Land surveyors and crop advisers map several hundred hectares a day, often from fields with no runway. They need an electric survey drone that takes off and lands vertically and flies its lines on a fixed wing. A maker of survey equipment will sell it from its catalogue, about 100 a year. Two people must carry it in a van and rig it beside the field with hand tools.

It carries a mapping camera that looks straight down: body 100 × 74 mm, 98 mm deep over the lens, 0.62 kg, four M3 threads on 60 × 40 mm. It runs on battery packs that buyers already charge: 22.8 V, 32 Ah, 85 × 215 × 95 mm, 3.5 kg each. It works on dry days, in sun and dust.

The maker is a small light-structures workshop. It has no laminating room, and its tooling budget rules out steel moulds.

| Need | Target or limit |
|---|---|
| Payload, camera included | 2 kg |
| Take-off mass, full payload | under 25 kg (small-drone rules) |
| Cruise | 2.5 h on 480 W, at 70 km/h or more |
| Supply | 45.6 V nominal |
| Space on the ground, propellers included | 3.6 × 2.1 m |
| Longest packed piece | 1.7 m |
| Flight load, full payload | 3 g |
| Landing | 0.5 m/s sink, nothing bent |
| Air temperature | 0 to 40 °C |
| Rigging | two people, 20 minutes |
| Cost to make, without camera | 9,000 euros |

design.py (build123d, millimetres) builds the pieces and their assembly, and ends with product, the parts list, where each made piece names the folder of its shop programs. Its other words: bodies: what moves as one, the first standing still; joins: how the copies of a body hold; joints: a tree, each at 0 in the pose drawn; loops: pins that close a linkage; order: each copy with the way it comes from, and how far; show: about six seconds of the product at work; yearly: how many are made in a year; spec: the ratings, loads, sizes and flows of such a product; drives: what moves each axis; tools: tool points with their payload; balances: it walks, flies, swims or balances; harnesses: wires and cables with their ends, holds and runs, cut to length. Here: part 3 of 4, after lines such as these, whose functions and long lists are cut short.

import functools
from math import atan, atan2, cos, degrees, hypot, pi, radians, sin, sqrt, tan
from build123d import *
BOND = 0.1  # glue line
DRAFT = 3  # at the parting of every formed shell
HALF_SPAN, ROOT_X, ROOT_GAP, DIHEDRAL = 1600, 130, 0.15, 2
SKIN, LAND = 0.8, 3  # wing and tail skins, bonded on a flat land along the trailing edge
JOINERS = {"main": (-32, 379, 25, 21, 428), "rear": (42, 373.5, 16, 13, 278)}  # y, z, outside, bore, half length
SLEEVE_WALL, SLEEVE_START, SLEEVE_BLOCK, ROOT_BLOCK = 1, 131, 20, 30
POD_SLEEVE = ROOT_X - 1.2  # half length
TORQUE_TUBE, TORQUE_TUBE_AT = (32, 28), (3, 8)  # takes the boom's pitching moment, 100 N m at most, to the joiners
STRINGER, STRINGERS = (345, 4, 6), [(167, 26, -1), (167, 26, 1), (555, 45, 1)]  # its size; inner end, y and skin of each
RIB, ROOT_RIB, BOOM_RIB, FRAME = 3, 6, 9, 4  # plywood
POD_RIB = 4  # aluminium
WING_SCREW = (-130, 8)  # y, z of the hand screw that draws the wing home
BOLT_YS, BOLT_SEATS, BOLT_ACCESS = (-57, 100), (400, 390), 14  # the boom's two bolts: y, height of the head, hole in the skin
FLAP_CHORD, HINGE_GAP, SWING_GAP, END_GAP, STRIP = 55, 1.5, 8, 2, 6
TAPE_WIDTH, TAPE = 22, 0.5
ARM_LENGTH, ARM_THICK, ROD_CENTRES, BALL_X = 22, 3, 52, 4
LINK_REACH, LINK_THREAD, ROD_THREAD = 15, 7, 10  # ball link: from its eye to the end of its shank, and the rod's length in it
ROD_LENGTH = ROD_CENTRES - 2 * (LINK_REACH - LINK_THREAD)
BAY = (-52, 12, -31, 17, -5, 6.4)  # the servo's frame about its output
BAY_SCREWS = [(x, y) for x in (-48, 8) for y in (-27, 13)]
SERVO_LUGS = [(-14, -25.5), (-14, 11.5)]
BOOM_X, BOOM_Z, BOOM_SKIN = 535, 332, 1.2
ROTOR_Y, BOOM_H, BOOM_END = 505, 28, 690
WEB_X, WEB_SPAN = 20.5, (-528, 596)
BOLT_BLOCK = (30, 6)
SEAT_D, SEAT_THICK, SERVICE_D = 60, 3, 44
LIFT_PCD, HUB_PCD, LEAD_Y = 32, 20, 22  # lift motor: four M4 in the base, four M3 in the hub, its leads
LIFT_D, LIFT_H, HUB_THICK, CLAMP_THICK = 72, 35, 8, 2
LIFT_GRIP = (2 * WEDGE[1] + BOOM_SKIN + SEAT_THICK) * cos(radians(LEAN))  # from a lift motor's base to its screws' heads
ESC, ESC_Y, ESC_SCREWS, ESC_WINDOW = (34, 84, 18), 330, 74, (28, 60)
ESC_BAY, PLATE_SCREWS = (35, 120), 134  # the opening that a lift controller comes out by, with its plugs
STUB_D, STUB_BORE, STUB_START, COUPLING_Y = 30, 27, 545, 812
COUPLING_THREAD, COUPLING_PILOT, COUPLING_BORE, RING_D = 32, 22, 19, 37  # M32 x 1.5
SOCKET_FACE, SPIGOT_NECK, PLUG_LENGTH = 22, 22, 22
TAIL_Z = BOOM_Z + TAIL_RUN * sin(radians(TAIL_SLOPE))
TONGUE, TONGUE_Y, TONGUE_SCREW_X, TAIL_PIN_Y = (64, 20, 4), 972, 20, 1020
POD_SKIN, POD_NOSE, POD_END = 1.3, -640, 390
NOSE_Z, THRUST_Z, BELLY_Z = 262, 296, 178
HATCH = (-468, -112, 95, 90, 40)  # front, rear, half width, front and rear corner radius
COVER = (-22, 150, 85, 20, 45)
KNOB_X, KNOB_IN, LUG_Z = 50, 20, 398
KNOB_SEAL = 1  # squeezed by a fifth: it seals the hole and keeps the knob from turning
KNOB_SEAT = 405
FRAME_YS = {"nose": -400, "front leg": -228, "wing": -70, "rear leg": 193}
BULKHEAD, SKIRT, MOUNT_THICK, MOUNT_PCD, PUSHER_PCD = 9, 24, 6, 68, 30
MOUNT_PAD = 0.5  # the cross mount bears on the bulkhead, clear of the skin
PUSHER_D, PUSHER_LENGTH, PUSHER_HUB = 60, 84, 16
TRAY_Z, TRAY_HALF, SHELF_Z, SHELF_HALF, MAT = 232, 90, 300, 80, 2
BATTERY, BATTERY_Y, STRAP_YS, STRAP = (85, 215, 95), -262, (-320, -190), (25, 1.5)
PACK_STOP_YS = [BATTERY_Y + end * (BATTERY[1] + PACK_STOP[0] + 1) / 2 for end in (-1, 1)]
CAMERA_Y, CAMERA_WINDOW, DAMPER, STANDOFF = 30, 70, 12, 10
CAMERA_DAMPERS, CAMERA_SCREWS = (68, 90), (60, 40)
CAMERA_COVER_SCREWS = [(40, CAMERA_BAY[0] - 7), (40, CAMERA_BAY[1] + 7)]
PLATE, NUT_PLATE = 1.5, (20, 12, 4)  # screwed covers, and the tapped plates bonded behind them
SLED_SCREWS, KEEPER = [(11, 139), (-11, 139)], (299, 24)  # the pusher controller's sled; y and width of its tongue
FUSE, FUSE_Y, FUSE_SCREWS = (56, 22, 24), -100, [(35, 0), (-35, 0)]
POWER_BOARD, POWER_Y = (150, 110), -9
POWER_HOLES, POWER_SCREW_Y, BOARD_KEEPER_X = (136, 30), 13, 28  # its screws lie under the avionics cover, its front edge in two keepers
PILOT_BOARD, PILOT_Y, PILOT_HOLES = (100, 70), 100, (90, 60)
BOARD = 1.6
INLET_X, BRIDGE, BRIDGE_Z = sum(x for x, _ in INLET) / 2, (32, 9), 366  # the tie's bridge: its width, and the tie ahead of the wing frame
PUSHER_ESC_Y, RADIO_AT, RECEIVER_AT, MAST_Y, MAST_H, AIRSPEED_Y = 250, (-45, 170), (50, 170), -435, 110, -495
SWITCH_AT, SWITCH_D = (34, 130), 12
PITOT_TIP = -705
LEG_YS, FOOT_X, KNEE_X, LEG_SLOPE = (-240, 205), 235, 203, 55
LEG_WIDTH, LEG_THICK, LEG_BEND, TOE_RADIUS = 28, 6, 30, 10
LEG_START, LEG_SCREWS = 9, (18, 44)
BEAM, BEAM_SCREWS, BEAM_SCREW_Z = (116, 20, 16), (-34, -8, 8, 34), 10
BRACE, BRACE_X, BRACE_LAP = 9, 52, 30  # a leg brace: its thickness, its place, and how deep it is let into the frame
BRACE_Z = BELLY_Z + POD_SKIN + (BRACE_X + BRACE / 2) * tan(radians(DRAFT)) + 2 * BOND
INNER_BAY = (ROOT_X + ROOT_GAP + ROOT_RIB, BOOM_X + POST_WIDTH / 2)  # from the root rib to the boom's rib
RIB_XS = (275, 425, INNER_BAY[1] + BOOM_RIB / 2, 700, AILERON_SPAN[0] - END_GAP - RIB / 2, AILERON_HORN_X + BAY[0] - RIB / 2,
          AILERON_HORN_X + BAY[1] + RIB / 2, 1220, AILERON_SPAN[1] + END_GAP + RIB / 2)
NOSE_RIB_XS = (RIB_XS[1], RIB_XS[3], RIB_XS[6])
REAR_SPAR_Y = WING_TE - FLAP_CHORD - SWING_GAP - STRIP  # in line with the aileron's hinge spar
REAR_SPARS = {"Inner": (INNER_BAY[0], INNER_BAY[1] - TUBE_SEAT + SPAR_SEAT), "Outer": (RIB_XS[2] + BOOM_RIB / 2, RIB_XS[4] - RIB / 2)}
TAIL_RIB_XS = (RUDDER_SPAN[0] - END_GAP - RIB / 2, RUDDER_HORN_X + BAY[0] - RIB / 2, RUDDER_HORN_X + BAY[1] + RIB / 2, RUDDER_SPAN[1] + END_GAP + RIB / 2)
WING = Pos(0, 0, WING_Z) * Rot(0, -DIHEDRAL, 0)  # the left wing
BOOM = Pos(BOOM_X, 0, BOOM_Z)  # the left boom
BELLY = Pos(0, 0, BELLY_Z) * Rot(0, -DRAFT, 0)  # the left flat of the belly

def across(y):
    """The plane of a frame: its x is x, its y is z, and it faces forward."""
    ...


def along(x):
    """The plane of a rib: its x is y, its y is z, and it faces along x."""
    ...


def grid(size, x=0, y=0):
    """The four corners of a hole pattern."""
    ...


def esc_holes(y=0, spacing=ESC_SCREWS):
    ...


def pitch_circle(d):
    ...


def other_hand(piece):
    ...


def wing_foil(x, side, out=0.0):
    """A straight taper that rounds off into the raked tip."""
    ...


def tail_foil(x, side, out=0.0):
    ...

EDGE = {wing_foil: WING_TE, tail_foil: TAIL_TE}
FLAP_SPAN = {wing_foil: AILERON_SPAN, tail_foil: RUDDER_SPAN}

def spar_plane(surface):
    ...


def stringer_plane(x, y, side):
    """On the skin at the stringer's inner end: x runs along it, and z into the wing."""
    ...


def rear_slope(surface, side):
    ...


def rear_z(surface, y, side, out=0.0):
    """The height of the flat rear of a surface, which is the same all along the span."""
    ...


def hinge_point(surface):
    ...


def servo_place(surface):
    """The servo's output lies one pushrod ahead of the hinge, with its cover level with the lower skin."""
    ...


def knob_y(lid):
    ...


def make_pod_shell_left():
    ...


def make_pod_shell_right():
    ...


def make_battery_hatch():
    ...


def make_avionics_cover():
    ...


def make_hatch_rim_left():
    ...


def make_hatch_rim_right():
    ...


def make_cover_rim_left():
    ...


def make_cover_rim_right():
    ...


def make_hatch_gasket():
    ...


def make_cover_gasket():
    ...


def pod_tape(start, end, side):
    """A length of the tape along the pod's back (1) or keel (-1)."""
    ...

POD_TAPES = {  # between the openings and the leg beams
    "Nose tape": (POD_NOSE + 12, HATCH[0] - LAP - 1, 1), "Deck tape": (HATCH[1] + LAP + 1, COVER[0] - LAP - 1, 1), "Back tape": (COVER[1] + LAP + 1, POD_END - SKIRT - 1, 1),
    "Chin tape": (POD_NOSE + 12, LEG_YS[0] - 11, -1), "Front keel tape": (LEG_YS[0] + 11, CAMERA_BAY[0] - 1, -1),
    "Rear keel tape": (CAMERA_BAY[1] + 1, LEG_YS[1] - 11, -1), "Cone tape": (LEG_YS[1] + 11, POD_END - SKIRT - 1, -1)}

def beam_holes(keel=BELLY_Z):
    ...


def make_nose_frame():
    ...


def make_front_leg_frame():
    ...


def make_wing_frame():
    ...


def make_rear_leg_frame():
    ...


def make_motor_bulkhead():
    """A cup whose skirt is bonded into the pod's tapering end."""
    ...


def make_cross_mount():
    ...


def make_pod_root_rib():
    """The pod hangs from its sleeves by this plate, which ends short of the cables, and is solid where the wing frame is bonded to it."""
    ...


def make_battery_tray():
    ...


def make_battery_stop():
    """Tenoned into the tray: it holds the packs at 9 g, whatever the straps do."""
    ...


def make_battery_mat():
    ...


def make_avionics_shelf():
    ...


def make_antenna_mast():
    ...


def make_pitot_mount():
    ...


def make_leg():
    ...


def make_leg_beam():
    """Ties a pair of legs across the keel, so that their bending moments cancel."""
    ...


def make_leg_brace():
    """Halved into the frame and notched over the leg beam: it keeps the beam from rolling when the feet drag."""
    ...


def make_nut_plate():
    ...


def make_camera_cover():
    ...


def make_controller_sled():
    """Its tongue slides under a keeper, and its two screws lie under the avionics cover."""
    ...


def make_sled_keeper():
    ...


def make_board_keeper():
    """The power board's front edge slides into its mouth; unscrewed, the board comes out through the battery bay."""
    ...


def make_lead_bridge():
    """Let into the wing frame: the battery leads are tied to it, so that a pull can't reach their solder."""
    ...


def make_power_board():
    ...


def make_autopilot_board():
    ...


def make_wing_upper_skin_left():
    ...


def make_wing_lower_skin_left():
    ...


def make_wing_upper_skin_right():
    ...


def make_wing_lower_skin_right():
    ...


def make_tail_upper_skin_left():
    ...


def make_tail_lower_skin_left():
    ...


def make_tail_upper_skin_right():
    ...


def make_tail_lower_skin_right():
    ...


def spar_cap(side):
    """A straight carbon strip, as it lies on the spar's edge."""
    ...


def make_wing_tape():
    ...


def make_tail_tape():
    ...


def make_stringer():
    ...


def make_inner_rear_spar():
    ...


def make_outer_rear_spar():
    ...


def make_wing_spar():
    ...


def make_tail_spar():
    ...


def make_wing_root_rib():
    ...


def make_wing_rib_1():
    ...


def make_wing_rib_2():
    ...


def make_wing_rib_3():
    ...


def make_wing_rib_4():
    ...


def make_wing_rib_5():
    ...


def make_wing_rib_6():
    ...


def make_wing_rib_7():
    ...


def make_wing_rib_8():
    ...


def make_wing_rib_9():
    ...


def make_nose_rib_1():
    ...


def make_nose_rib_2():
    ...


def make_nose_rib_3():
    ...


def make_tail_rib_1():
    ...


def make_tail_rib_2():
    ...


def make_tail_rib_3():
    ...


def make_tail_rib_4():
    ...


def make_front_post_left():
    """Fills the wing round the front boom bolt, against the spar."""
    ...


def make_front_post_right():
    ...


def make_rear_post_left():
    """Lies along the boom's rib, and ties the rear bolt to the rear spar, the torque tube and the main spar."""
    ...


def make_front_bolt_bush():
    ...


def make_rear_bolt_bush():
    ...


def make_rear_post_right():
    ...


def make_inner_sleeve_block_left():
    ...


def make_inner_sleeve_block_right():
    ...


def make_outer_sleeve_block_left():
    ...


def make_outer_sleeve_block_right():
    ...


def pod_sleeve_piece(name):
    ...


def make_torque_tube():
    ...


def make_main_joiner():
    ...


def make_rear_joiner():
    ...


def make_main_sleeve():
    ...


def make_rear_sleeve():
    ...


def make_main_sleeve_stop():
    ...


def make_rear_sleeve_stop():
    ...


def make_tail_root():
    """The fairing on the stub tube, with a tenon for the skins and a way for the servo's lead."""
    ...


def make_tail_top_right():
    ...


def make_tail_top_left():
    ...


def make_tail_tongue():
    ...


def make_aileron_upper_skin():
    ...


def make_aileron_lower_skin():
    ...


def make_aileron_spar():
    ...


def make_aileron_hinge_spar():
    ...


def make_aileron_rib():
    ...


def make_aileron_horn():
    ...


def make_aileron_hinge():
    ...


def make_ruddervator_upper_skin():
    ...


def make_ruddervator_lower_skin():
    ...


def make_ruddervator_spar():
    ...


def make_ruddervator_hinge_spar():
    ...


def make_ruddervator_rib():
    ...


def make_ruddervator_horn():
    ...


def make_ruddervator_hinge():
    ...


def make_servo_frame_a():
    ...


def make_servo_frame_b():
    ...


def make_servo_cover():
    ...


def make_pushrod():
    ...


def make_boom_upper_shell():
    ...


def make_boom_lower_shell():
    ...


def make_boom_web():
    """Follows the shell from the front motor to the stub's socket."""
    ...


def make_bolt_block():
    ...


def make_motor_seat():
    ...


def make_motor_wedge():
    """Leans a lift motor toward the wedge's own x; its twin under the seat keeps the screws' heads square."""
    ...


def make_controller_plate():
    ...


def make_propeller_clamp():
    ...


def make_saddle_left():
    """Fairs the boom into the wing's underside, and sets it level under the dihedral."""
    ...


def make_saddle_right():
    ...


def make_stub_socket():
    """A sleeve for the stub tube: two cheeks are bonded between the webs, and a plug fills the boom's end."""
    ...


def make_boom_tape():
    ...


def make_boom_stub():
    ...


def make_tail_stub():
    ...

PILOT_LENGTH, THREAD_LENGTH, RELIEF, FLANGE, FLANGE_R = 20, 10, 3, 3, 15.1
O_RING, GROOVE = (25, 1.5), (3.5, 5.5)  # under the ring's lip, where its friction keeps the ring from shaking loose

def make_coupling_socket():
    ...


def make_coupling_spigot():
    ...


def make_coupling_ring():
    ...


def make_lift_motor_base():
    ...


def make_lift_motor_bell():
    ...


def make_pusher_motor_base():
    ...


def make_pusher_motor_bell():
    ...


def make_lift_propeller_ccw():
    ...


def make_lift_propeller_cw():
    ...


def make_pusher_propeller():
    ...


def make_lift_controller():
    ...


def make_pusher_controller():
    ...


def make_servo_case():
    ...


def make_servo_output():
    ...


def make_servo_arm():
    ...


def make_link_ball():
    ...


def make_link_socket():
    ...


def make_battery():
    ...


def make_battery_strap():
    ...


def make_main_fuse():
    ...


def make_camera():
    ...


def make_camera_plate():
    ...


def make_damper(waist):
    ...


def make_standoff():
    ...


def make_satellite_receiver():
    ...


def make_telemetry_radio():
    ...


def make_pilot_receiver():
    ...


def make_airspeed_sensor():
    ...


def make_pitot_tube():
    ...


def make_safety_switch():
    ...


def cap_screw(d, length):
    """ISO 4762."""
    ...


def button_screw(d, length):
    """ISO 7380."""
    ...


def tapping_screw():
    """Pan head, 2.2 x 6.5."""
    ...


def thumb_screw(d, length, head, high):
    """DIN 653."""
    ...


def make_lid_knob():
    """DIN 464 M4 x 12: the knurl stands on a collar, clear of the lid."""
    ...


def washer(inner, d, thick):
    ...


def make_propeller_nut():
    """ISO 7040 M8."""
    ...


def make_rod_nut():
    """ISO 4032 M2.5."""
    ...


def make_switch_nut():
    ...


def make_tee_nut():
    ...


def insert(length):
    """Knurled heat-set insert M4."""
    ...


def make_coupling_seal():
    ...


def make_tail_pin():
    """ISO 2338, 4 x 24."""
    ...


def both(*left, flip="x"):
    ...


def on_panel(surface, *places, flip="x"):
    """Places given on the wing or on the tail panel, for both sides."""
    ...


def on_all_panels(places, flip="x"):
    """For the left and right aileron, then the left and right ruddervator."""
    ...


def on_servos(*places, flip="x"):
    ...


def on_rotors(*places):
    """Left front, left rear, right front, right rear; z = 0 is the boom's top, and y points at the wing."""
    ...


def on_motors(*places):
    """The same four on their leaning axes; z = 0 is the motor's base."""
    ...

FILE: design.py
def link_places(surface):
    """The ball at the servo's arm and the one at the horn, each with its y along the rod."""
    servo, hinge = servo_place(surface).position, hinge_point(surface)
    slant, drop = degrees(atan2(hinge.Z - servo.Z, hinge.Y - servo.Y)), Vector(BALL_X, 0, -ARM_LENGTH)
    return [Pos(servo + drop) * Rot(slant, 0, 0), Pos(hinge + drop) * Rot(slant + 180, 0, 0)]


def flap_places(surface, name):
    y, (start, end), hinge = EDGE[surface] - FLAP_CHORD, FLAP_SPAN[surface], hinge_point(surface)
    skin = lambda side: Pos(start, y, rear_z(surface, y, side)) * Rot(-side * rear_slope(surface, side), 0, 0) * Pos(0, 0, side * SKIN / 2)
    middle = (start + end) / 2
    return {f"{name} upper skin": on_panel(surface, skin(1), flip="z"),
            f"{name} lower skin": on_panel(surface, skin(-1), flip="z"),
            f"{name} spar": on_panel(surface, Pos(middle, y, 0)),
            f"{name} hinge spar": on_panel(surface, Pos(middle, y - SWING_GAP - STRIP, 0)),
            f"{name} rib": on_panel(surface, *(Pos(0, y, 0) * along(x).location for x in (start + RIB / 2, (hinge.X + end) / 2, end - RIB / 2)), flip="z"),
            f"{name} horn": on_panel(surface, Pos(0, hinge.Y, hinge.Z - ARM_LENGTH) * along(hinge.X).location, flip="z"),
            f"{name} hinge": on_panel(surface, Pos(middle, hinge.Y, hinge.Z) * Rot(-rear_slope(surface, 1), 0, 0) * Pos(0, 0, TAPE / 2))}


def handed(name, places):
    return {f"{name} left": places[:1], f"{name} right": places[1:]}


def spots(points, z, turn=Rot(0, 0, 0)):
    return [Pos(x, y, z) * turn for x, y in points]


DOWN, AFT, FORWARD, OUTBOARD, INBOARD = Rot(180, 0, 0), Rot(-90, 0, 0), Rot(90, 0, 0), Rot(0, 90, 0), Rot(0, -90, 0)  # where a piece's z points
TRAY_TOP, SHELF_TOP, BOOM_ROOM = TRAY_Z + FRAME, SHELF_Z + FRAME, BOOM_H - BOOM_SKIN
CAMERA_Z = SHELF_Z - DAMPER - FRAME
PUSHER = Pos(0, POD_END + MOUNT_PAD + MOUNT_THICK, THRUST_Z) * AFT
COUPLING = BOOM * Pos(0, COUPLING_Y, 0) * AFT
KNOBS = [(side * KNOB_X, knob_y(lid), KNOB_SEAT) for lid in (HATCH, COVER) for side in (1, -1)]
SERVO_FRAMES, HUBS = on_servos(Pos()), on_motors(Pos(0, 0, LIFT_H))
FUSE_PLACE, UNDER_ESC = Pos(0, FUSE_Y, TRAY_TOP), Pos(0, ROTOR_Y - ESC_Y, -2 * BOOM_H)
IN_BELLY = both(*(BELLY * place for place in spots(CAMERA_COVER_SCREWS, POD_SKIN)))
IN_BOOMS = on_rotors(*(UNDER_ESC * place for place in spots(esc_holes(0, PLATE_SCREWS), BOOM_SKIN)))
NUT_PLATES = {  # by the copy that they are bonded to
    "Pod shell left-1": IN_BELLY[:2], "Pod shell right-1": IN_BELLY[2:], "Boom lower shell-1": IN_BOOMS[:4], "Boom lower shell-2": IN_BOOMS[4:],
    "Avionics shelf-1": spots(SLED_SCREWS, SHELF_Z, DOWN), "Battery tray-1": [FUSE_PLACE * place for place in spots(FUSE_SCREWS, -FRAME, DOWN)]}

PLACES = {
    **{name: [Pos()] for name in ("Pod shell left", "Pod shell right", "Battery hatch", "Avionics cover", "Hatch gasket", "Cover gasket", *POD_TAPES)},
    **handed("Hatch rim", both(Pos())), **handed("Cover rim", both(Pos())),
    "Knob seal": [Pos(*knob) for knob in KNOBS],
    "Lid knob": [Pos(x, y, z + 0.8 * KNOB_SEAL) for x, y, z in KNOBS],
    "Knob insert": [Pos(x, y, LUG_Z) for x, y, _ in KNOBS],
    **{f"{name.capitalize()} frame": [across(y).location] for name, y in FRAME_YS.items()},
    "Pod root rib": both(WING * along(ROOT_X - POD_SKIN - POD_RIB / 2).location, flip="z"),
    "Battery tray": [Pos(0, 0, TRAY_Z + FRAME / 2)],
    "Battery stop": [Pos(0, 0, TRAY_TOP) * across(y).location for y in PACK_STOP_YS],
    "Battery mat": [Pos(0, y, TRAY_TOP + MAT / 2) for y in STRAP_YS] + [Pos(0, BATTERY_Y, TRAY_TOP + z) * along(0).location for z in (25, 75)],
    "Battery": both(Pos((BATTERY[0] + MAT) / 2, BATTERY_Y, TRAY_TOP + MAT)),
    "Battery strap": [Pos(0, 0, TRAY_Z) * across(y).location for y in STRAP_YS],
    "Avionics shelf": [Pos(0, 0, SHELF_Z + FRAME / 2)],
    "Leg": both(*(Pos(0, y, 0) for y in LEG_YS), flip="y"),
    "Leg beam": [Pos(0, y, BELLY_Z) for y in LEG_YS],

    "Leg brace": [Pos(x, y, BRACE_Z) * Rot(0, 0, turn) * along(0).location for y, turn in zip(LEG_YS, (0, 180)) for x in (BRACE_X, -BRACE_X)],
    "Leg screw": both(*(BELLY * Pos(x, y, -LEG_THICK) * DOWN for y in LEG_YS for x in LEG_SCREWS)),
    "Beam screw": [Pos(x, FRAME_YS[name] + way * FRAME / 2, z) * turn for name, way, turn in (("front leg", 1, AFT), ("rear leg", -1, FORWARD)) for x, z in beam_holes()],
    "Motor bulkhead": [Pos()],
    "Cross mount": [PUSHER * Pos(0, 0, -MOUNT_THICK / 2)],
    "Pusher motor base": [PUSHER],
    "Pusher motor bell": [PUSHER],
    "Pusher motor screw": [PUSHER * place for place in spots(pitch_circle(PUSHER_PCD), -MOUNT_THICK, DOWN)],
    "Mount screw": [PUSHER * place for place in spots(pitch_circle(MOUNT_PCD), 0)],
    "Mount insert": [PUSHER * place for place in spots(pitch_circle(MOUNT_PCD), -MOUNT_THICK)],
    "Pusher propeller": [PUSHER * Pos(0, 0, PUSHER_LENGTH + PUSHER_HUB) * DOWN],
    "Propeller washer": [PUSHER * Pos(0, 0, PUSHER_LENGTH + PUSHER_HUB)],
    "Propeller nut": [PUSHER * Pos(0, 0, PUSHER_LENGTH + PUSHER_HUB + 1.6)],
    "Pusher controller": [Pos(0, PUSHER_ESC_Y, SHELF_TOP + PLATE) * Rot(0, 0, 180)],
    "Controller sled": [Pos(0, 0, SHELF_TOP)],
    "Sled keeper": [Pos(0, 0, SHELF_TOP) * across(KEEPER[0]).location],
    "Lead bridge": [Pos(INLET_X, FRAME_YS["wing"], BRIDGE_Z + FRAME / 2)],
    "Board keeper": both(Pos(0, FRAME_YS["wing"] - FRAME / 2, SHELF_TOP) * along(BOARD_KEEPER_X).location, flip="z"),
    "Sled screw": spots(SLED_SCREWS, SHELF_TOP + PLATE),
    "Main fuse": [FUSE_PLACE],
    "Fuse screw": [FUSE_PLACE * place for place in spots(FUSE_SCREWS, 2)],
    "Nut plate": [place for places in NUT_PLATES.values() for place in places],
    "Camera cover": [Pos(0, CAMERA_Y, BELLY_Z)],
    "Belly screw": both(*(BELLY * place for place in spots(CAMERA_COVER_SCREWS, -PLATE, DOWN))),
    "Power board": [Pos(0, POWER_Y, SHELF_TOP + STANDOFF)],
    "Autopilot board": [Pos(0, PILOT_Y, SHELF_TOP + DAMPER)],
    "Standoff": spots(grid(POWER_HOLES, 0, POWER_SCREW_Y), SHELF_TOP),
    "Autopilot damper": spots(grid(PILOT_HOLES, 0, PILOT_Y), SHELF_TOP),
    "Damper": spots(grid(CAMERA_DAMPERS, 0, CAMERA_Y), SHELF_Z - DAMPER),
    "Board screw": spots(grid(POWER_HOLES, 0, POWER_SCREW_Y), SHELF_TOP + STANDOFF + BOARD) + spots(grid(PILOT_HOLES, 0, PILOT_Y), SHELF_TOP + DAMPER + BOARD),
    "Shelf screw": spots(grid(POWER_HOLES, 0, POWER_SCREW_Y) + grid(PILOT_HOLES, 0, PILOT_Y), SHELF_Z, DOWN),
    "Damper screw": spots(grid(CAMERA_DAMPERS, 0, CAMERA_Y), SHELF_TOP) + spots(grid(CAMERA_DAMPERS, 0, CAMERA_Y), CAMERA_Z, DOWN),
    "Camera plate": [Pos(0, CAMERA_Y, CAMERA_Z + FRAME / 2)],
    "Camera": [Pos(0, CAMERA_Y, CAMERA_Z)],
    "Camera screw": spots(grid(CAMERA_SCREWS, 0, CAMERA_Y), CAMERA_Z + FRAME),
    "Antenna mast": [Pos(0, MAST_Y, TRAY_TOP)],
    "Satellite receiver": [Pos(0, MAST_Y, TRAY_TOP + MAST_H)],
    "Telemetry radio": [Pos(*RADIO_AT, SHELF_TOP)],
    "Pilot receiver": [Pos(*RECEIVER_AT, SHELF_TOP)],
    "Airspeed sensor": [Pos(0, AIRSPEED_Y, TRAY_TOP)],
    "Pitot mount": [Pos(0, POD_NOSE - BOND, NOSE_Z) * FORWARD],
    "Pitot tube": [Pos(0, PITOT_TIP, NOSE_Z) * FORWARD],
    "Safety switch": [BELLY * Pos(*SWITCH_AT, 0)],
    "Switch nut": [BELLY * Pos(*SWITCH_AT, POD_SKIN)],

    **handed("Wing upper skin", both(WING)), **handed("Wing lower skin", both(WING)), **handed("Front post", both(WING)), **handed("Rear post", both(WING)),
    **handed("Inner sleeve block", both(WING)), **handed("Outer sleeve block", both(WING)),
    **dict.fromkeys(("Wing spar", "Upper spar cap", "Lower spar cap"), on_panel(wing_foil, spar_plane(wing_foil).location, flip="z")),
    **{f"{name} rear spar": on_panel(wing_foil, Pos(sum(span) / 2, REAR_SPAR_Y, 0)) for name, span in REAR_SPARS.items()},
    "Stringer": on_panel(wing_foil, *(stringer_plane(*row).location for row in STRINGERS), flip="y"),
    "Torque tube": on_panel(wing_foil, Pos(INNER_BAY[1], *TORQUE_TUBE_AT) * INBOARD),
    **handed("Wing tape", both(WING)),
    **{f"Pod {name} sleeve": [Pos(-POD_SLEEVE, y, z) * OUTBOARD] for name, (y, z, *_) in JOINERS.items()},
    "Wing root rib": on_panel(wing_foil, along(ROOT_X + ROOT_GAP + ROOT_RIB / 2).location, flip="z"),
    **{f"Wing rib {k}": on_panel(wing_foil, along(x).location, flip="z") for k, x in enumerate(RIB_XS, 1)},
    **{f"Nose rib {k}": on_panel(wing_foil, along(x).location, flip="z") for k, x in enumerate(NOSE_RIB_XS, 1)},
    **{f"{name.capitalize()} joiner": [Pos(-half, y, z) * OUTBOARD] for name, (y, z, _, _, half) in JOINERS.items()},
    **{f"{name.capitalize()} sleeve": both(Pos(SLEEVE_START, y, z) * OUTBOARD) for name, (y, z, *_) in JOINERS.items()},
    **{f"{name.capitalize()} sleeve stop": both(Pos(half + 0.5 + RIB / 2, y, z) * OUTBOARD) for name, (y, z, _, _, half) in JOINERS.items()},
    "Root tee nut": on_panel(wing_foil, Pos(ROOT_X + ROOT_GAP + ROOT_RIB, *WING_SCREW) * INBOARD),
    "Wing screw": on_panel(wing_foil, Pos(ROOT_X - POD_SKIN - POD_RIB, *WING_SCREW) * INBOARD),
    **flap_places(wing_foil, "Aileron"),

    "Boom upper shell": both(BOOM),
    "Boom lower shell": both(BOOM * Rot(0, 180, 0)),
    "Boom web": both(*(BOOM * along(side * WEB_X).location for side in (1, -1)), flip="z"),
    "Bolt block": both(*(BOOM * Pos(0, y, BOOM_ROOM - 2 * BOND - BOLT_BLOCK[1] / 2) for y in BOLT_YS)),
    "Boom tee nut": both(*(BOOM * Pos(0, y, BOOM_ROOM - 2 * BOND - BOLT_BLOCK[1]) for y in BOLT_YS)),
    **dict.fromkeys(("Front boom bolt", "Front bolt bush"), both(Pos(BOOM_X, BOLT_YS[0], BOLT_SEATS[0]))),
    **dict.fromkeys(("Rear boom bolt", "Rear bolt bush"), both(Pos(BOOM_X, BOLT_YS[1], BOLT_SEATS[1]))),
    "Boom tape": both(BOOM, BOOM * Rot(0, 180, 0), flip="z"),
    **handed("Saddle", both(BOOM)),
    "Motor seat": on_rotors(Pos(0, 0, -BOOM_SKIN - SEAT_THICK / 2)),
    "Motor wedge": both(*(BOOM * Pos(0, end * ROTOR_Y, z) * turn for z, turn in ((BOOM_H, Pos()), (BOOM_ROOM - SEAT_THICK, Rot(0, 180, 0))) for end in (-1, 1)), flip="y"),
    "Lift motor base": on_motors(Pos()),
    "Lift motor bell": on_motors(Pos()),
    "Lift motor screw": on_motors(*spots(pitch_circle(LIFT_PCD), -LIFT_GRIP, DOWN)),
    "Lift propeller CW": [HUBS[0], HUBS[3]],
    "Lift propeller CCW": [HUBS[1], HUBS[2]],
    "Propeller clamp": on_motors(Pos(0, 0, LIFT_H + HUB_THICK + CLAMP_THICK / 2)),
    "Propeller screw": on_motors(*spots(pitch_circle(HUB_PCD), LIFT_H + HUB_THICK + CLAMP_THICK)),
    "Lift controller": on_rotors(UNDER_ESC),
    "Controller plate": on_rotors(UNDER_ESC * DOWN),
    "Controller screw": on_rotors(*(UNDER_ESC * place for place in spots(esc_holes(), -PLATE, DOWN))) + spots(esc_holes(PUSHER_ESC_Y), SHELF_TOP, DOWN),
    "Plate screw": on_rotors(*(UNDER_ESC * place for place in spots(esc_holes(0, PLATE_SCREWS), -PLATE, DOWN))),
    "Stub socket": both(BOOM),
    "Boom stub": both(BOOM * Pos(0, STUB_START, 0) * AFT),
    **{f"Coupling {name}": both(COUPLING) for name in ("socket", "spigot", "ring")},
    "Coupling seal": both(COUPLING * Pos(0, 0, sum(GROOVE) / 2)),
    "Tail stub": both(COUPLING * Pos(0, 0, SPIGOT_NECK)),

    **handed("Tail upper skin", on_panel(tail_foil, Pos())), **handed("Tail lower skin", on_panel(tail_foil, Pos())), **handed("Tail top", both(Pos(0, 0, TAIL_Z))),
    **dict.fromkeys(("Tail root", "Tail tape"), on_panel(tail_foil, Pos(), flip="z")),
    "Tail spar": on_panel(tail_foil, spar_plane(tail_foil).location, flip="z"),
    **{f"Tail rib {k}": on_panel(tail_foil, along(x).location, flip="z") for k, x in enumerate(TAIL_RIB_XS, 1)},
    "Tail tongue": [Pos(0, TONGUE_Y, TAIL_Z)],
    "Tail pin": [Pos(-12, TAIL_PIN_Y, TAIL_Z) * OUTBOARD],
    "Tail screw": [Pos(TONGUE_SCREW_X, TONGUE_Y, TAIL_Z - 5.5) * DOWN],
    **flap_places(tail_foil, "Ruddervator"),

    "Servo frame A": [SERVO_FRAMES[0], SERVO_FRAMES[3]],
    "Servo frame B": [SERVO_FRAMES[1], SERVO_FRAMES[2]],
    "Servo case": on_servos(Pos(), flip="z"),
    "Servo screw": on_servos(*spots(SERVO_LUGS, -1, DOWN)),
    "Servo cover": on_servos(Pos(0, 0, BAY[4] - SKIN / 2), flip="z"),
    "Servo cover screw": on_servos(*spots(BAY_SCREWS, BAY[4] - SKIN, DOWN)),
    **dict.fromkeys(("Servo output", "Servo arm"), on_all_panels(lambda surface: [Pos(servo_place(surface).position)], "y")),
    "Arm screw": on_servos(Pos(ARM_THICK / 2, 0, 0) * OUTBOARD),
    "Link ball": on_all_panels(link_places),
    "Link socket": on_all_panels(link_places),
    "Link screw": on_all_panels(lambda surface: [place * Pos(BALL_X - ARM_THICK / 2, 0, 0) * OUTBOARD for place in link_places(surface)]),
    "Rod nut": on_all_panels(lambda surface: [place * Pos(0, LINK_REACH, 0) * AFT for place in link_places(surface)]),
    "Pushrod": on_all_panels(lambda surface: [link_places(surface)[0] * Pos(0, LINK_REACH - LINK_THREAD, 0) * AFT]),
}


def placed(name, piece):
    return [place * piece for place in PLACES[name]]


if __name__ == "__main__":
    assembly = Compound(children=[
        *placed("Pod shell left", make_pod_shell_left()),  # Pod shell left
        *placed("Pod shell right", make_pod_shell_right()),  # Pod shell right
        *placed("Nose tape", pod_tape(*POD_TAPES["Nose tape"])),  # Nose tape
        *placed("Deck tape", pod_tape(*POD_TAPES["Deck tape"])),  # Deck tape
        *placed("Back tape", pod_tape(*POD_TAPES["Back tape"])),  # Back tape
        *placed("Chin tape", pod_tape(*POD_TAPES["Chin tape"])),  # Chin tape
        *placed("Front keel tape", pod_tape(*POD_TAPES["Front keel tape"])),  # Front keel tape
        *placed("Rear keel tape", pod_tape(*POD_TAPES["Rear keel tape"])),  # Rear keel tape
        *placed("Cone tape", pod_tape(*POD_TAPES["Cone tape"])),  # Cone tape
        *placed("Battery hatch", make_battery_hatch()),  # Battery hatch
        *placed("Avionics cover", make_avionics_cover()),  # Avionics cover
        *placed("Hatch gasket", make_hatch_gasket()),  # Hatch gasket
        *placed("Cover gasket", make_cover_gasket()),  # Cover gasket
        *placed("Hatch rim left", make_hatch_rim_left()),  # Hatch rim left
        *placed("Hatch rim right", make_hatch_rim_right()),  # Hatch rim right
        *placed("Cover rim left", make_cover_rim_left()),  # Cover rim left
        *placed("Cover rim right", make_cover_rim_right()),  # Cover rim right
        *placed("Knob seal", washer(4, 12, KNOB_SEAL)),  # Knob seal
        *placed("Lid knob", make_lid_knob()),  # Lid knob
        *placed("Knob insert", insert(6)),  # Knob insert
        *placed("Nose frame", make_nose_frame()),  # Nose frame
        *placed("Front leg frame", make_front_leg_frame()),  # Front leg frame
        *placed("Wing frame", make_wing_frame()),  # Wing frame
        *placed("Rear leg frame", make_rear_leg_frame()),  # Rear leg frame
        *placed("Pod root rib", make_pod_root_rib()),  # Pod root rib
        *placed("Pod main sleeve", pod_sleeve_piece("main")),  # Pod main sleeve
        *placed("Pod rear sleeve", pod_sleeve_piece("rear")),  # Pod rear sleeve
        *placed("Battery tray", make_battery_tray()),  # Battery tray
        *placed("Battery stop", make_battery_stop()),  # Battery stop
        *placed("Battery mat", make_battery_mat()),  # Battery mat
        *placed("Battery", make_battery()),  # Battery
        *placed("Battery strap", make_battery_strap()),  # Battery strap
        *placed("Avionics shelf", make_avionics_shelf()),  # Avionics shelf
        *placed("Leg", make_leg()),  # Leg
        *placed("Leg beam", make_leg_beam()),  # Leg beam
        *placed("Leg brace", make_leg_brace()),  # Leg brace
        *placed("Leg screw", button_screw(5, 20)),  # Leg screw
        *placed("Beam screw", button_screw(4, 12)),  # Beam screw
        *placed("Motor bulkhead", make_motor_bulkhead()),  # Motor bulkhead
        *placed("Cross mount", make_cross_mount()),  # Cross mount
        *placed("Pusher motor base", make_pusher_motor_base()),  # Pusher motor base
        *placed("Pusher motor bell", make_pusher_motor_bell()),  # Pusher motor bell
        *placed("Pusher motor screw", cap_screw(4, 12)),  # Pusher motor screw
        *placed("Mount screw", cap_screw(4, 14)),  # Mount screw
        *placed("Mount insert", insert(8)),  # Mount insert
        *placed("Pusher propeller", make_pusher_propeller()),  # Pusher propeller
        *placed("Propeller washer", washer(8.4, 16, 1.6)),  # Propeller washer
        *placed("Propeller nut", make_propeller_nut()),  # Propeller nut
        *placed("Pusher controller", make_pusher_controller()),  # Pusher controller
        *placed("Controller sled", make_controller_sled()),  # Controller sled
        *placed("Sled keeper", make_sled_keeper()),  # Sled keeper
        *placed("Lead bridge", make_lead_bridge()),  # Lead bridge
        *placed("Sled screw", button_screw(3, 10)),  # Sled screw
        *placed("Main fuse", make_main_fuse()),  # Main fuse
        *placed("Fuse screw", button_screw(3, 10)),  # Fuse screw
        *placed("Nut plate", make_nut_plate()),  # Nut plate
        *placed("Camera cover", make_camera_cover()),  # Camera cover
        *placed("Belly screw", button_screw(3, 8)),  # Belly screw
        *placed("Power board", make_power_board()),  # Power board
        *placed("Autopilot board", make_autopilot_board()),  # Autopilot board
        *placed("Standoff", make_standoff()),  # Standoff
        *placed("Board keeper", make_board_keeper()),  # Board keeper
        *placed("Autopilot damper", make_damper(5)),  # Autopilot damper
        *placed("Damper", make_damper(8)),  # Damper
        *placed("Board screw", button_screw(3, 6)),  # Board screw
        *placed("Shelf screw", button_screw(3, 8)),  # Shelf screw
        *placed("Damper screw", button_screw(3, 8)),  # Damper screw
        *placed("Camera plate", make_camera_plate()),  # Camera plate
        *placed("Camera", make_camera()),  # Camera
        *placed("Camera screw", button_screw(3, 8)),  # Camera screw
        *placed("Antenna mast", make_antenna_mast()),  # Antenna mast
        *placed("Satellite receiver", make_satellite_receiver()),  # Satellite receiver
        *placed("Telemetry radio", make_telemetry_radio()),  # Telemetry radio
        *placed("Pilot receiver", make_pilot_receiver()),  # Pilot receiver
        *placed("Airspeed sensor", make_airspeed_sensor()),  # Airspeed sensor
        *placed("Pitot mount", make_pitot_mount()),  # Pitot mount
        *placed("Pitot tube", make_pitot_tube()),  # Pitot tube
        *placed("Safety switch", make_safety_switch()),  # Safety switch
        *placed("Switch nut", make_switch_nut()),  # Switch nut
        *placed("Wing upper skin left", make_wing_upper_skin_left()),  # Wing upper skin left
        *placed("Wing upper skin right", make_wing_upper_skin_right()),  # Wing upper skin right
        *placed("Wing lower skin left", make_wing_lower_skin_left()),  # Wing lower skin left
        *placed("Wing lower skin right", make_wing_lower_skin_right()),  # Wing lower skin right
        *placed("Front post left", make_front_post_left()),  # Front post left
        *placed("Front post right", make_front_post_right()),  # Front post right
        *placed("Rear post left", make_rear_post_left()),  # Rear post left
        *placed("Rear post right", make_rear_post_right()),  # Rear post right
        *placed("Inner sleeve block left", make_inner_sleeve_block_left()),  # Inner sleeve block left
        *placed("Inner sleeve block right", make_inner_sleeve_block_right()),  # Inner sleeve block right
        *placed("Outer sleeve block left", make_outer_sleeve_block_left()),  # Outer sleeve block left
        *placed("Outer sleeve block right", make_outer_sleeve_block_right()),  # Outer sleeve block right
        *placed("Wing spar", make_wing_spar()),  # Wing spar
        *placed("Upper spar cap", spar_cap(1)),  # Upper spar cap
        *placed("Lower spar cap", spar_cap(-1)),  # Lower spar cap
        *placed("Inner rear spar", make_inner_rear_spar()),  # Inner rear spar
        *placed("Outer rear spar", make_outer_rear_spar()),  # Outer rear spar
        *placed("Stringer", make_stringer()),  # Stringer
        *placed("Torque tube", make_torque_tube()),  # Torque tube
        *placed("Wing tape left", make_wing_tape()),  # Wing tape left
        *placed("Wing tape right", other_hand(make_wing_tape())),  # Wing tape right
        *placed("Front bolt bush", make_front_bolt_bush()),  # Front bolt bush
        *placed("Rear bolt bush", make_rear_bolt_bush()),  # Rear bolt bush
        *placed("Wing root rib", make_wing_root_rib()),  # Wing root rib
        *placed("Wing rib 1", make_wing_rib_1()),  # Wing rib 1
        *placed("Wing rib 2", make_wing_rib_2()),  # Wing rib 2
        *placed("Wing rib 3", make_wing_rib_3()),  # Wing rib 3
        *placed("Wing rib 4", make_wing_rib_4()),  # Wing rib 4
        *placed("Wing rib 5", make_wing_rib_5()),  # Wing rib 5
        *placed("Wing rib 6", make_wing_rib_6()),  # Wing rib 6
        *placed("Wing rib 7", make_wing_rib_7()),  # Wing rib 7
        *placed("Wing rib 8", make_wing_rib_8()),  # Wing rib 8
        *placed("Wing rib 9", make_wing_rib_9()),  # Wing rib 9
        *placed("Nose rib 1", make_nose_rib_1()),  # Nose rib 1
        *placed("Nose rib 2", make_nose_rib_2()),  # Nose rib 2
        *placed("Nose rib 3", make_nose_rib_3()),  # Nose rib 3
        *placed("Main joiner", make_main_joiner()),  # Main joiner
        *placed("Rear joiner", make_rear_joiner()),  # Rear joiner
        *placed("Main sleeve", make_main_sleeve()),  # Main sleeve
        *placed("Rear sleeve", make_rear_sleeve()),  # Rear sleeve
        *placed("Main sleeve stop", make_main_sleeve_stop()),  # Main sleeve stop
        *placed("Rear sleeve stop", make_rear_sleeve_stop()),  # Rear sleeve stop
        *placed("Root tee nut", make_tee_nut()),  # Root tee nut
        *placed("Wing screw", thumb_screw(5, 16, 20, 4)),  # Wing screw
        *placed("Aileron upper skin", make_aileron_upper_skin()),  # Aileron upper skin
        *placed("Aileron lower skin", make_aileron_lower_skin()),  # Aileron lower skin
        *placed("Aileron spar", make_aileron_spar()),  # Aileron spar
        *placed("Aileron hinge spar", make_aileron_hinge_spar()),  # Aileron hinge spar
        *placed("Aileron rib", make_aileron_rib()),  # Aileron rib
        *placed("Aileron horn", make_aileron_horn()),  # Aileron horn
        *placed("Aileron hinge", make_aileron_hinge()),  # Aileron hinge
        *placed("Boom upper shell", make_boom_upper_shell()),  # Boom upper shell
        *placed("Boom lower shell", make_boom_lower_shell()),  # Boom lower shell
        *placed("Boom web", make_boom_web()),  # Boom web
        *placed("Boom tape", make_boom_tape()),  # Boom tape
        *placed("Bolt block", make_bolt_block()),  # Bolt block
        *placed("Boom tee nut", make_tee_nut()),  # Boom tee nut
        *placed("Front boom bolt", cap_screw(5, 50)),  # Front boom bolt
        *placed("Rear boom bolt", cap_screw(5, 40)),  # Rear boom bolt
        *placed("Saddle left", make_saddle_left()),  # Saddle left
        *placed("Saddle right", make_saddle_right()),  # Saddle right
        *placed("Motor seat", make_motor_seat()),  # Motor seat
        *placed("Motor wedge", make_motor_wedge()),  # Motor wedge
        *placed("Lift motor base", make_lift_motor_base()),  # Lift motor base
        *placed("Lift motor bell", make_lift_motor_bell()),  # Lift motor bell
        *placed("Lift motor screw", cap_screw(4, 16)),  # Lift motor screw
        *placed("Lift propeller CW", make_lift_propeller_cw()),  # Lift propeller CW
        *placed("Lift propeller CCW", make_lift_propeller_ccw()),  # Lift propeller CCW
        *placed("Propeller clamp", make_propeller_clamp()),  # Propeller clamp
        *placed("Propeller screw", cap_screw(3, 16)),  # Propeller screw
        *placed("Lift controller", make_lift_controller()),  # Lift controller
        *placed("Controller plate", make_controller_plate()),  # Controller plate
        *placed("Controller screw", button_screw(3, 6)),  # Controller screw
        *placed("Plate screw", button_screw(3, 8)),  # Plate screw
        *placed("Stub socket", make_stub_socket()),  # Stub socket
        *placed("Boom stub", make_boom_stub()),  # Boom stub
        *placed("Coupling socket", make_coupling_socket()),  # Coupling socket
        *placed("Coupling spigot", make_coupling_spigot()),  # Coupling spigot
        *placed("Coupling ring", make_coupling_ring()),  # Coupling ring
        *placed("Coupling seal", make_coupling_seal()),  # Coupling seal
        *placed("Tail stub", make_tail_stub()),  # Tail stub
        *placed("Tail upper skin left", make_tail_upper_skin_left()),  # Tail upper skin left
        *placed("Tail upper skin right", make_tail_upper_skin_right()),  # Tail upper skin right
        *placed("Tail lower skin left", make_tail_lower_skin_left()),  # Tail lower skin left
        *placed("Tail lower skin right", make_tail_lower_skin_right()),  # Tail lower skin right
        *placed("Tail top left", make_tail_top_left()),  # Tail top left
        *placed("Tail top right", make_tail_top_right()),  # Tail top right
        *placed("Tail root", make_tail_root()),  # Tail root
        *placed("Tail spar", make_tail_spar()),  # Tail spar
        *placed("Tail tape", make_tail_tape()),  # Tail tape
        *placed("Tail rib 1", make_tail_rib_1()),  # Tail rib 1
        *placed("Tail rib 2", make_tail_rib_2()),  # Tail rib 2
        *placed("Tail rib 3", make_tail_rib_3()),  # Tail rib 3
        *placed("Tail rib 4", make_tail_rib_4()),  # Tail rib 4
        *placed("Tail tongue", make_tail_tongue()),  # Tail tongue
        *placed("Tail pin", make_tail_pin()),  # Tail pin
        *placed("Tail screw", button_screw(3, 8)),  # Tail screw
        *placed("Ruddervator upper skin", make_ruddervator_upper_skin()),  # Ruddervator upper skin
        *placed("Ruddervator lower skin", make_ruddervator_lower_skin()),  # Ruddervator lower skin
        *placed("Ruddervator spar", make_ruddervator_spar()),  # Ruddervator spar
        *placed("Ruddervator hinge spar", make_ruddervator_hinge_spar()),  # Ruddervator hinge spar
        *placed("Ruddervator rib", make_ruddervator_rib()),  # Ruddervator rib
        *placed("Ruddervator horn", make_ruddervator_horn()),  # Ruddervator horn
        *placed("Ruddervator hinge", make_ruddervator_hinge()),  # Ruddervator hinge
        *placed("Servo frame A", make_servo_frame_a()),  # Servo frame A
        *placed("Servo frame B", make_servo_frame_b()),  # Servo frame B
        *placed("Servo case", make_servo_case()),  # Servo case
        *placed("Servo screw", tapping_screw()),  # Servo screw
        *placed("Servo cover", make_servo_cover()),  # Servo cover
        *placed("Servo cover screw", tapping_screw()),  # Servo cover screw
        *placed("Servo output", make_servo_output()),  # Servo output
        *placed("Servo arm", make_servo_arm()),  # Servo arm
        *placed("Arm screw", button_screw(3, 6)),  # Arm screw
        *placed("Link ball", make_link_ball()),  # Link ball
        *placed("Link socket", make_link_socket()),  # Link socket
        *placed("Link screw", cap_screw(2, 8)),  # Link screw
        *placed("Rod nut", make_rod_nut()),  # Rod nut
        *placed("Pushrod", make_pushrod()),  # Pushrod
    ])


# ---------------------------------------------------------------- the product
WHITE, BLACK, CARBON, ALLOY = "white paint", "black plastic", "#1c1c1e plastic", "aluminium 6061-T6"
SIDES = ("left", "right")
ROTORS = ("left front rotor", "left rear rotor", "right front rotor", "right rear rotor")
ROTOR_PROPS = ("Lift propeller CW-1", "Lift propeller CCW-1", "Lift propeller CCW-2", "Lift propeller CW-2")
SURFACES = [(f"{side} {name.lower()}", name, surface, k) for name, surface in (("Aileron", wing_foil), ("Ruddervator", tail_foil)) for k, side in enumerate(SIDES)]
TRAVEL = {"Aileron": 20, "Ruddervator": 25}


def every(*names):
    return [f"{name}-{k + 1}" for name in names for k in range(len(PLACES[name]))]


def share(k, of, *names):
    """The copies that belong to the k-th of so many like sub-assemblies."""
    return [copy for name in names for copy in every(name)[k * len(PLACES[name]) // of:(k + 1) * len(PLACES[name]) // of]]


def nut_plates(holder):
    holders = [name for name, places in NUT_PLATES.items() for _ in places]
    return [copy for copy, name in zip(every("Nut plate"), holders) if name == holder]


def named(*starts):
    return [name for name in PLACES if name.startswith(starts)]


def made(material, finish, *names, **more):
    return {name: {"folder": name.lower().replace(" ", "_"), "material": material, "finish": finish, **more} for name in names}


def bought(what, material, finish, grams, threads=(), **more):
    return {"bought": what, "material": material, "finish": finish, "grams": grams, **({"threads": list(threads)} if threads else {}), **more}


def thread(d, start, end, male=False, pitch=None):
    return {"male": male, "d": d, "pitch": pitch or {2: 0.4, 2.5: 0.45, 3: 0.5, 4: 0.7, 5: 0.8, 8: 1.25}[d], "from": list(start), "to": list(end)}


def tapped(d, at, start, end):
    return [thread(d, (x, y, start), (x, y, end)) for x, y in at]


def point(place, x=0, y=0, z=0):
    return [round(v, 4) for v in (place * Pos(x, y, z)).position]


def way(place, x=0, y=0, z=0):
    return [round(v, 6) for v in (place * Pos(x, y, z)).position - place.position]


def at(copy):
    name, _, k = copy.rpartition("-")
    return PLACES[name][int(k) - 1]


LIFT_MOTOR = "brushless outrunner motor 6215, 170 KV, 48 V 2400 W, with two ball bearings"
PUSHER_MOTOR = "brushless outrunner motor 5330, 200 KV, 48 V 3000 W, long shaft, with three ball bearings"
SERVO = "digital wing servo 30 x 10 x 35, 7.4 V, steel gears, 1.2 N m, plug-in lead"
BALL_LINK = "ball link M2.5 with 4.8 mm ball for M2"
ESC_HOLES = tapped(3, esc_holes(), 0, 7)

PIECES = {
    **made("PC", WHITE, *named("Pod shell", "Wing upper", "Wing lower", "Tail upper", "Tail lower", "Boom upper", "Boom lower")),
    **made("PC", WHITE, *named("Aileron upper", "Aileron lower", "Ruddervator upper", "Ruddervator lower"), "Servo cover"),
    **made("PA12", WHITE, "Battery hatch", "Avionics cover", "Camera cover", "Tail root", "Stub socket", *named("Saddle", "Tail top")),
    **made("PA12", "dark grey plastic", "Antenna mast", "Motor bulkhead", *named("Hatch rim", "Cover rim", "Inner sleeve", "Outer sleeve", "Front post", "Servo frame")),
    **made("PA12", "white plastic", *named("Rear post")),
    **made("plywood", "plywood", "Nose frame", "Front leg frame", "Wing frame", "Rear leg frame", "Battery tray", "Battery stop", "Board keeper", "Avionics shelf", "Camera plate", "Sled keeper", "Lead bridge", "Leg brace",
           "Wing root rib", "Main sleeve stop", "Rear sleeve stop", "Aileron rib", "Ruddervator rib", "Boom web", *named("Wing rib", "Nose rib", "Tail rib")),
    **made("spruce", "spruce", "Wing spar", "Inner rear spar", "Outer rear spar", "Stringer", "Tail spar", "Aileron spar", "Aileron hinge spar", "Ruddervator spar", "Ruddervator hinge spar"),

    **made("fabric", "white fabric", "Aileron hinge", "Ruddervator hinge"),
    **made("rubber EPDM", "black rubber", "Battery mat"),
    **made(ALLOY, WHITE, "Leg"),  # bent cold, with both bend lines across the plate's rolling direction
    **made(ALLOY, "aluminium", "Motor seat", "Motor wedge", "Pitot mount", "Coupling spigot", "Controller plate", "Controller sled", "Pod root rib", "Bolt block", "Front bolt bush", "Rear bolt bush"),
    **made(ALLOY, "black anodised aluminium", "Propeller clamp", "Cross mount"),
    **made(ALLOY, "aluminium", "Leg beam", threads=[thread(4, (x, -BEAM[1] / 2, z), (x, BEAM[1] / 2, z)) for x, z in beam_holes(0)]
           + [thread(5, *(point(Rot(0, -side * DRAFT, 0), side * x, 0, z) for z in (POD_SKIN, BEAM[2] - 1))) for side in (1, -1) for x in LEG_SCREWS]),
    **made(ALLOY, "aluminium", "Nut plate", threads=tapped(3, [(0, 0)], 0, NUT_PLATE[2])),
    **made(ALLOY, "aluminium", "Aileron horn", "Ruddervator horn", threads=tapped(2, [(0, 0)], -ARM_THICK / 2, ARM_THICK / 2)),
    **made(ALLOY, "aluminium", "Tail tongue", threads=tapped(3, [(TONGUE_SCREW_X, 0)], -TONGUE[2] / 2, TONGUE[2] / 2)),
    **made(ALLOY, "black anodised aluminium", "Coupling socket", threads=[thread(COUPLING_THREAD, (0, 0, 0), (0, 0, -THREAD_LENGTH), True, 1.5)]),
    **made(ALLOY, "aluminium", "Coupling ring", threads=[thread(COUPLING_THREAD, (0, 0, -THREAD_LENGTH), (0, 0, -1), False, 1.5)]),
    **made("stainless steel 304", "stainless steel", "Pushrod", threads=[thread(2.5, (0, 0, 0), (0, 0, ROD_THREAD), True), thread(2.5, (0, 0, ROD_LENGTH), (0, 0, ROD_LENGTH - ROD_THREAD), True)]),
    **made("FR4", "green plastic", "Power board", "Autopilot board"),

    "Lift motor base": bought(LIFT_MOTOR, "aluminium", "black anodised aluminium", 215, tapped(4, pitch_circle(LIFT_PCD), 0, 8)),
    "Lift motor bell": bought(LIFT_MOTOR, "aluminium", "black anodised aluminium", 160, tapped(3, pitch_circle(HUB_PCD), LIFT_H, LIFT_H - 7)),
    "Pusher motor base": bought(PUSHER_MOTOR, "aluminium", "black anodised aluminium", 350, tapped(4, pitch_circle(PUSHER_PCD), 0, 8)),
    "Pusher motor bell": bought(PUSHER_MOTOR, "steel", "black anodised aluminium", 260, [thread(8, (0, 0, PUSHER_LENGTH + PUSHER_HUB + 14), (0, 0, PUSHER_LENGTH + PUSHER_HUB - 3), True)]),
    "Lift propeller CW": bought("carbon propeller 22 x 7.2 inch, clockwise", "carbon fibre", CARBON, 55),
    "Lift propeller CCW": bought("carbon propeller 22 x 7.2 inch, anticlockwise", "carbon fibre", CARBON, 55),
    "Pusher propeller": bought("glass-nylon propeller 19 x 10 inch", "PA6-GF30", "#cfcfb8 plastic", 85),
    "Lift controller": bought("brushless speed controller 60 A, 80 A peak, 6-14S, sealed, with heat sink", "aluminium", "black anodised aluminium", 75, ESC_HOLES),
    "Pusher controller": bought("brushless speed controller 120 A peak, 6-14S, with heat sink", "aluminium", "black anodised aluminium", 125, ESC_HOLES),
    "Servo case": bought(SERVO, "aluminium", "#8c1c24 paint", 26),
    "Servo output": bought(SERVO, "steel", "steel", 2, [thread(3, (-0.5, 0, 0), (-6.5, 0, 0))]),
    "Servo arm": bought("servo arm 22 mm, 25-tooth spline", "aluminium", "black anodised aluminium", 2, [thread(2, (ARM_THICK / 2, 0, -ARM_LENGTH), (-ARM_THICK / 2, 0, -ARM_LENGTH))]),
    "Link ball": bought(BALL_LINK, "brass", "brass", 0.4),
    "Link socket": bought(BALL_LINK, "PA6", BLACK, 0.5, [thread(2.5, (0, LINK_REACH, 0), (0, LINK_REACH - LINK_THREAD - 2, 0))]),
    "Battery": bought("lithium battery pack 6S 22.8 V 32 Ah, with protection, pre-charge, thermistor and keyed SB50 socket", "lithium polymer", "#2b4f8e plastic", 3500),
    "Battery strap": bought("webbing strap 25 mm with cam buckle", "fabric", "black fabric", 28),
    "Hatch gasket": bought("self-adhesive foam sealing tape 6 x 3", "foam", "dark grey rubber", 2),
    "Cover gasket": bought("self-adhesive foam sealing tape 6 x 3, short length", "foam", "dark grey rubber", 1),
    "Camera": bought("mapping camera 61 MP with 35 mm lens, 12 V 6 W", "aluminium", BLACK, 620, tapped(3, grid(CAMERA_SCREWS), 0, -6)),
    **{name: bought(what, "silicone", "#3a6fb0 rubber", grams, tapped(3, [(0, 0)], 0, 5) + tapped(3, [(0, 0)], DAMPER, DAMPER - 5)) for name, what, grams in (
        ("Damper", "silicone vibration damper 10 x 12, M3 both ends", 2.5), ("Autopilot damper", "soft silicone gel damper 10 x 12 for 10 g, 0.25 N/mm, M3 both ends", 2))},
    "Standoff": bought("hexagon spacer M3 x 10, tapped through", "aluminium", "aluminium", 0.6, tapped(3, [(0, 0)], 0, STANDOFF)),
    "Satellite receiver": bought("RTK GNSS receiver with antenna and compass, CAN, 5 V 1 W", "ABS", BLACK, 70),
    "Telemetry radio": bought("telemetry radio 900 MHz with stub aerial, 5 V 4 W", "aluminium", "dark grey paint", 45),
    "Pilot receiver": bought("radio control receiver 2.4 GHz, SBUS, 5 V 0.5 W", "ABS", BLACK, 15),
    "Airspeed sensor": bought("digital airspeed sensor, I2C, 5 V 0.05 W", "ABS", BLACK, 12),
    "Pitot tube": bought("pitot-static tube 4 x 95", "aluminium", "aluminium", 5),
    "Safety switch": bought("sealed push button 12 mm with LED, 24 V 1 A", "aluminium", "#c0281e plastic", 6, [thread(SWITCH_D, (0, 0, 12), (0, 0, 0), True, 0.75)]),
    "Switch nut": bought("panel nut M12 x 0.75", "brass", "nickel", 1, [thread(SWITCH_D, (0, 0, 0), (0, 0, 2.5), False, 0.75)]),
    "Main joiner": bought("roll-wrapped carbon tube 25 x 21", "carbon fibre", CARBON, 192),
    "Rear joiner": bought("roll-wrapped carbon tube 16 x 13", "carbon fibre", CARBON, 59),
    "Main sleeve": bought("glass-fibre sleeve tube 27 x 25.1", "glass fibre", "#c9c48f plastic", 43),
    "Rear sleeve": bought("glass-fibre sleeve tube 18 x 16.1", "glass fibre", "#c9c48f plastic", 14),
    "Pod main sleeve": bought("glass-fibre sleeve tube 27 x 25.1, 258 long", "glass fibre", "#c9c48f plastic", 37),
    "Pod rear sleeve": bought("glass-fibre sleeve tube 18 x 16.1, 258 long", "glass fibre", "#c9c48f plastic", 24),
    "Torque tube": bought("carbon tube 32 x 28, wrapped at 45 degrees, 408 long", "carbon fibre", CARBON, 119),
    **{name: bought(f"pultruded carbon strip 8 x 2, for the {name.lower()}", "carbon fibre", CARBON, 33) for name in ("Upper spar cap", "Lower spar cap")},
    **{name: bought(f"woven glass-fibre tape off the roll, laid with epoxy as {name.lower()}", "glass fibre", "#c9c48f plastic", grams)
       for name, grams in (*zip(POD_TAPES, (3, 1, 4, 7, 3, 2, 3)), ("Wing tape left", 29), ("Wing tape right", 29), ("Boom tape", 16), ("Tail tape", 8))},
    "Boom stub": bought("roll-wrapped carbon tube 30 x 27, 245 long", "carbon fibre", CARBON, 51),
    "Tail stub": bought("roll-wrapped carbon tube 30 x 27, 116 long", "carbon fibre", CARBON, 24),
    "Lid knob": bought("nylon knurled thumb screw DIN 464 M4x12", "PA6", "white plastic", 1, [thread(4, (0, 0, 0), (0, 0, -12), True)]),
    "Wing screw": bought("knurled thumb screw DIN 653 M5x16 with nylon locking patch", "stainless steel", "stainless steel", 12, [thread(5, (0, 0, 0), (0, 0, -16), True)]),
    **{name: bought(f"tee nut M5 x 6 for the {name.split()[0].lower()}", "stainless steel", "stainless steel", 3, tapped(5, [(0, 0)], 5.8, -1.2)) for name in ("Root tee nut", "Boom tee nut")},
    "Knob insert": {"bought": "INSERT M4x6"},
    "Mount insert": {"bought": "INSERT M4x8"},
    "Coupling seal": {"bought": "ORING 25x1.5"},
    "Knob seal": bought("EPDM sealing washer 4 x 12 x 1", "rubber EPDM", "light grey rubber", 0.1),
    "Main fuse": bought("MIDI fuse 150 A 58 V in a covered holder with screw terminals", "PA6", BLACK, 40),
    **{name: {"bought": size, "material": "stainless steel", "finish": "stainless steel"} for size, names in {
        "ISO7380 M5x20": ["Leg screw"], "ISO7380 M4x12": ["Beam screw"], "ISO4762 M4x14": ["Mount screw"], "ISO4762 M4x12": ["Pusher motor screw"], "ISO4762 M4x16": ["Lift motor screw"],
        "ISO7380 M3x6": ["Board screw", "Controller screw", "Arm screw"], "ISO7380 M3x8": ["Shelf screw", "Damper screw", "Camera screw", "Tail screw", "Belly screw", "Plate screw"],
        "ISO7380 M3x10": ["Sled screw", "Fuse screw"], "ISO4762 M5x50": ["Front boom bolt"], "ISO4762 M5x40": ["Rear boom bolt"], "ISO4762 M3x16": ["Propeller screw"], "ISO4762 M2x8": ["Link screw"],
        "TAPPING 2.2x6.5": ["Servo screw", "Servo cover screw"], "ISO7089 M8": ["Propeller washer"], "ISO7040 M8": ["Propeller nut"], "ISO4032 M2.5": ["Rod nut"],
        "ISO2338 4x24": ["Tail pin"]}.items() for name in names},
}

# ---------------------------------------------------------------- what moves
BODIES, JOINTS, LOOPS, DRIVES = {"airframe": ["Pod shell left-1"]}, [], [], []


def hinge(name, on, moves, where, axis, **more):
    JOINTS.append({"name": name, "type": "hinge", "on": on, "moves": moves, "at": where, "axis": axis, **more})


for k, rotor in enumerate(ROTORS):
    BODIES[rotor] = [ROTOR_PROPS[k], *share(k, 4, "Lift motor bell", "Propeller clamp", "Propeller screw")]
    hinge(rotor, "airframe", rotor, point(HUBS[k]), way(HUBS[k], z=1 if "CCW" in ROTOR_PROPS[k] else -1))
    DRIVES.append({"joint": rotor, "by": share(k, 4, "Lift motor base", "Lift motor bell"), "rated": 1.8, "peak": 3.5, "speed": 6300 * 6, "brake": False})
BODIES["pusher"] = every("Pusher motor bell", "Pusher propeller", "Propeller washer", "Propeller nut")
hinge("pusher", "airframe", "pusher", point(PUSHER), [0, -1, 0])
DRIVES.append({"joint": "pusher", "by": every("Pusher motor base", "Pusher motor bell"), "rated": 2, "peak": 4, "speed": 7500 * 6, "brake": False})

for n, (label, name, surface, k) in enumerate(SURFACES):
    balls, screws, travel = share(n, 4, "Link ball"), share(n, 4, "Link screw"), [-TRAVEL[name], TRAVEL[name]]
    line = on_panel(surface, Pos(hinge_point(surface)))[k]
    BODIES[label] = [*share(k, 2, *(f"{name} {part}" for part in ("upper skin", "lower skin", "spar", "rib", "horn"))), balls[1], screws[1]]
    BODIES[f"{label} arm"] = [*share(n, 4, "Servo output", "Servo arm", "Arm screw"), balls[0], screws[0]]
    BODIES[f"{label} rod"] = share(n, 4, "Pushrod", "Rod nut", "Link socket")
    hinge(label, "airframe", label, point(line), way(line, 1), range=travel, flexes=f"{name} hinge-{k + 1}")
    hinge(f"{label} servo", "airframe", f"{label} arm", point(SERVO_FRAMES[n]), way(line, 1))
    hinge(f"{label} link", f"{label} arm", f"{label} rod", point(at(balls[0])), way(line, 1))
    LOOPS.append({"between": [f"{label} rod", label], "at": point(at(balls[1])), "axis": way(line, 1), "type": "ball"})
    DRIVES.append({"joint": label, "by": share(n, 4, "Servo case", "Servo output"), "rated": 0.6, "peak": 1.2, "speed": 400, "brake": False})

# ---------------------------------------------------------------- what is bonded
JOINS = []


def glue(copies, *others, how="glue"):
    JOINS.extend([a, b, how] for a in ([copies] if isinstance(copies, str) else copies) for b in others)


SHELLS, FRAMES = every("Pod shell left", "Pod shell right"), every("Nose frame", "Front leg frame", "Wing frame", "Rear leg frame")
glue(SHELLS[0], SHELLS[1])
glue(SHELLS, *FRAMES, *every("Motor bulkhead", "Pitot mount", *POD_TAPES))
glue("Battery tray-1", *FRAMES[:3], *share(0, 2, "Battery mat", "Leg brace"), *every("Battery stop", "Antenna mast", "Airspeed sensor"))
for k, frame in enumerate(FRAMES[1::2]):
    for brace, shell in zip(share(k, 2, "Leg brace"), SHELLS):
        glue(brace, shell, frame, f"Leg beam-{k + 1}")
glue(share(1, 2, "Battery mat"), "Battery-1")
glue(every("Battery strap"), *every("Battery", "Battery tray"), how="tie")  # drawn tight by a cam buckle
glue(every("Mount insert"), "Motor bulkhead-1", how="press")  # melted in, and held by their knurls
for holder in NUT_PLATES:
    glue(nut_plates(holder), holder)
glue("Avionics shelf-1", *FRAMES[2:], *every("Sled keeper", "Board keeper", "Telemetry radio", "Pilot receiver"))
for pair in (("Wing frame", "Lead bridge"), ("Antenna mast", "Satellite receiver"), ("Pitot mount", "Pitot tube"), ("Hatch gasket", *named("Hatch rim")), ("Cover gasket", *named("Cover rim")),
             ("Tail top right", "Tail tongue", "Tail pin")):
    glue(*every(*pair))
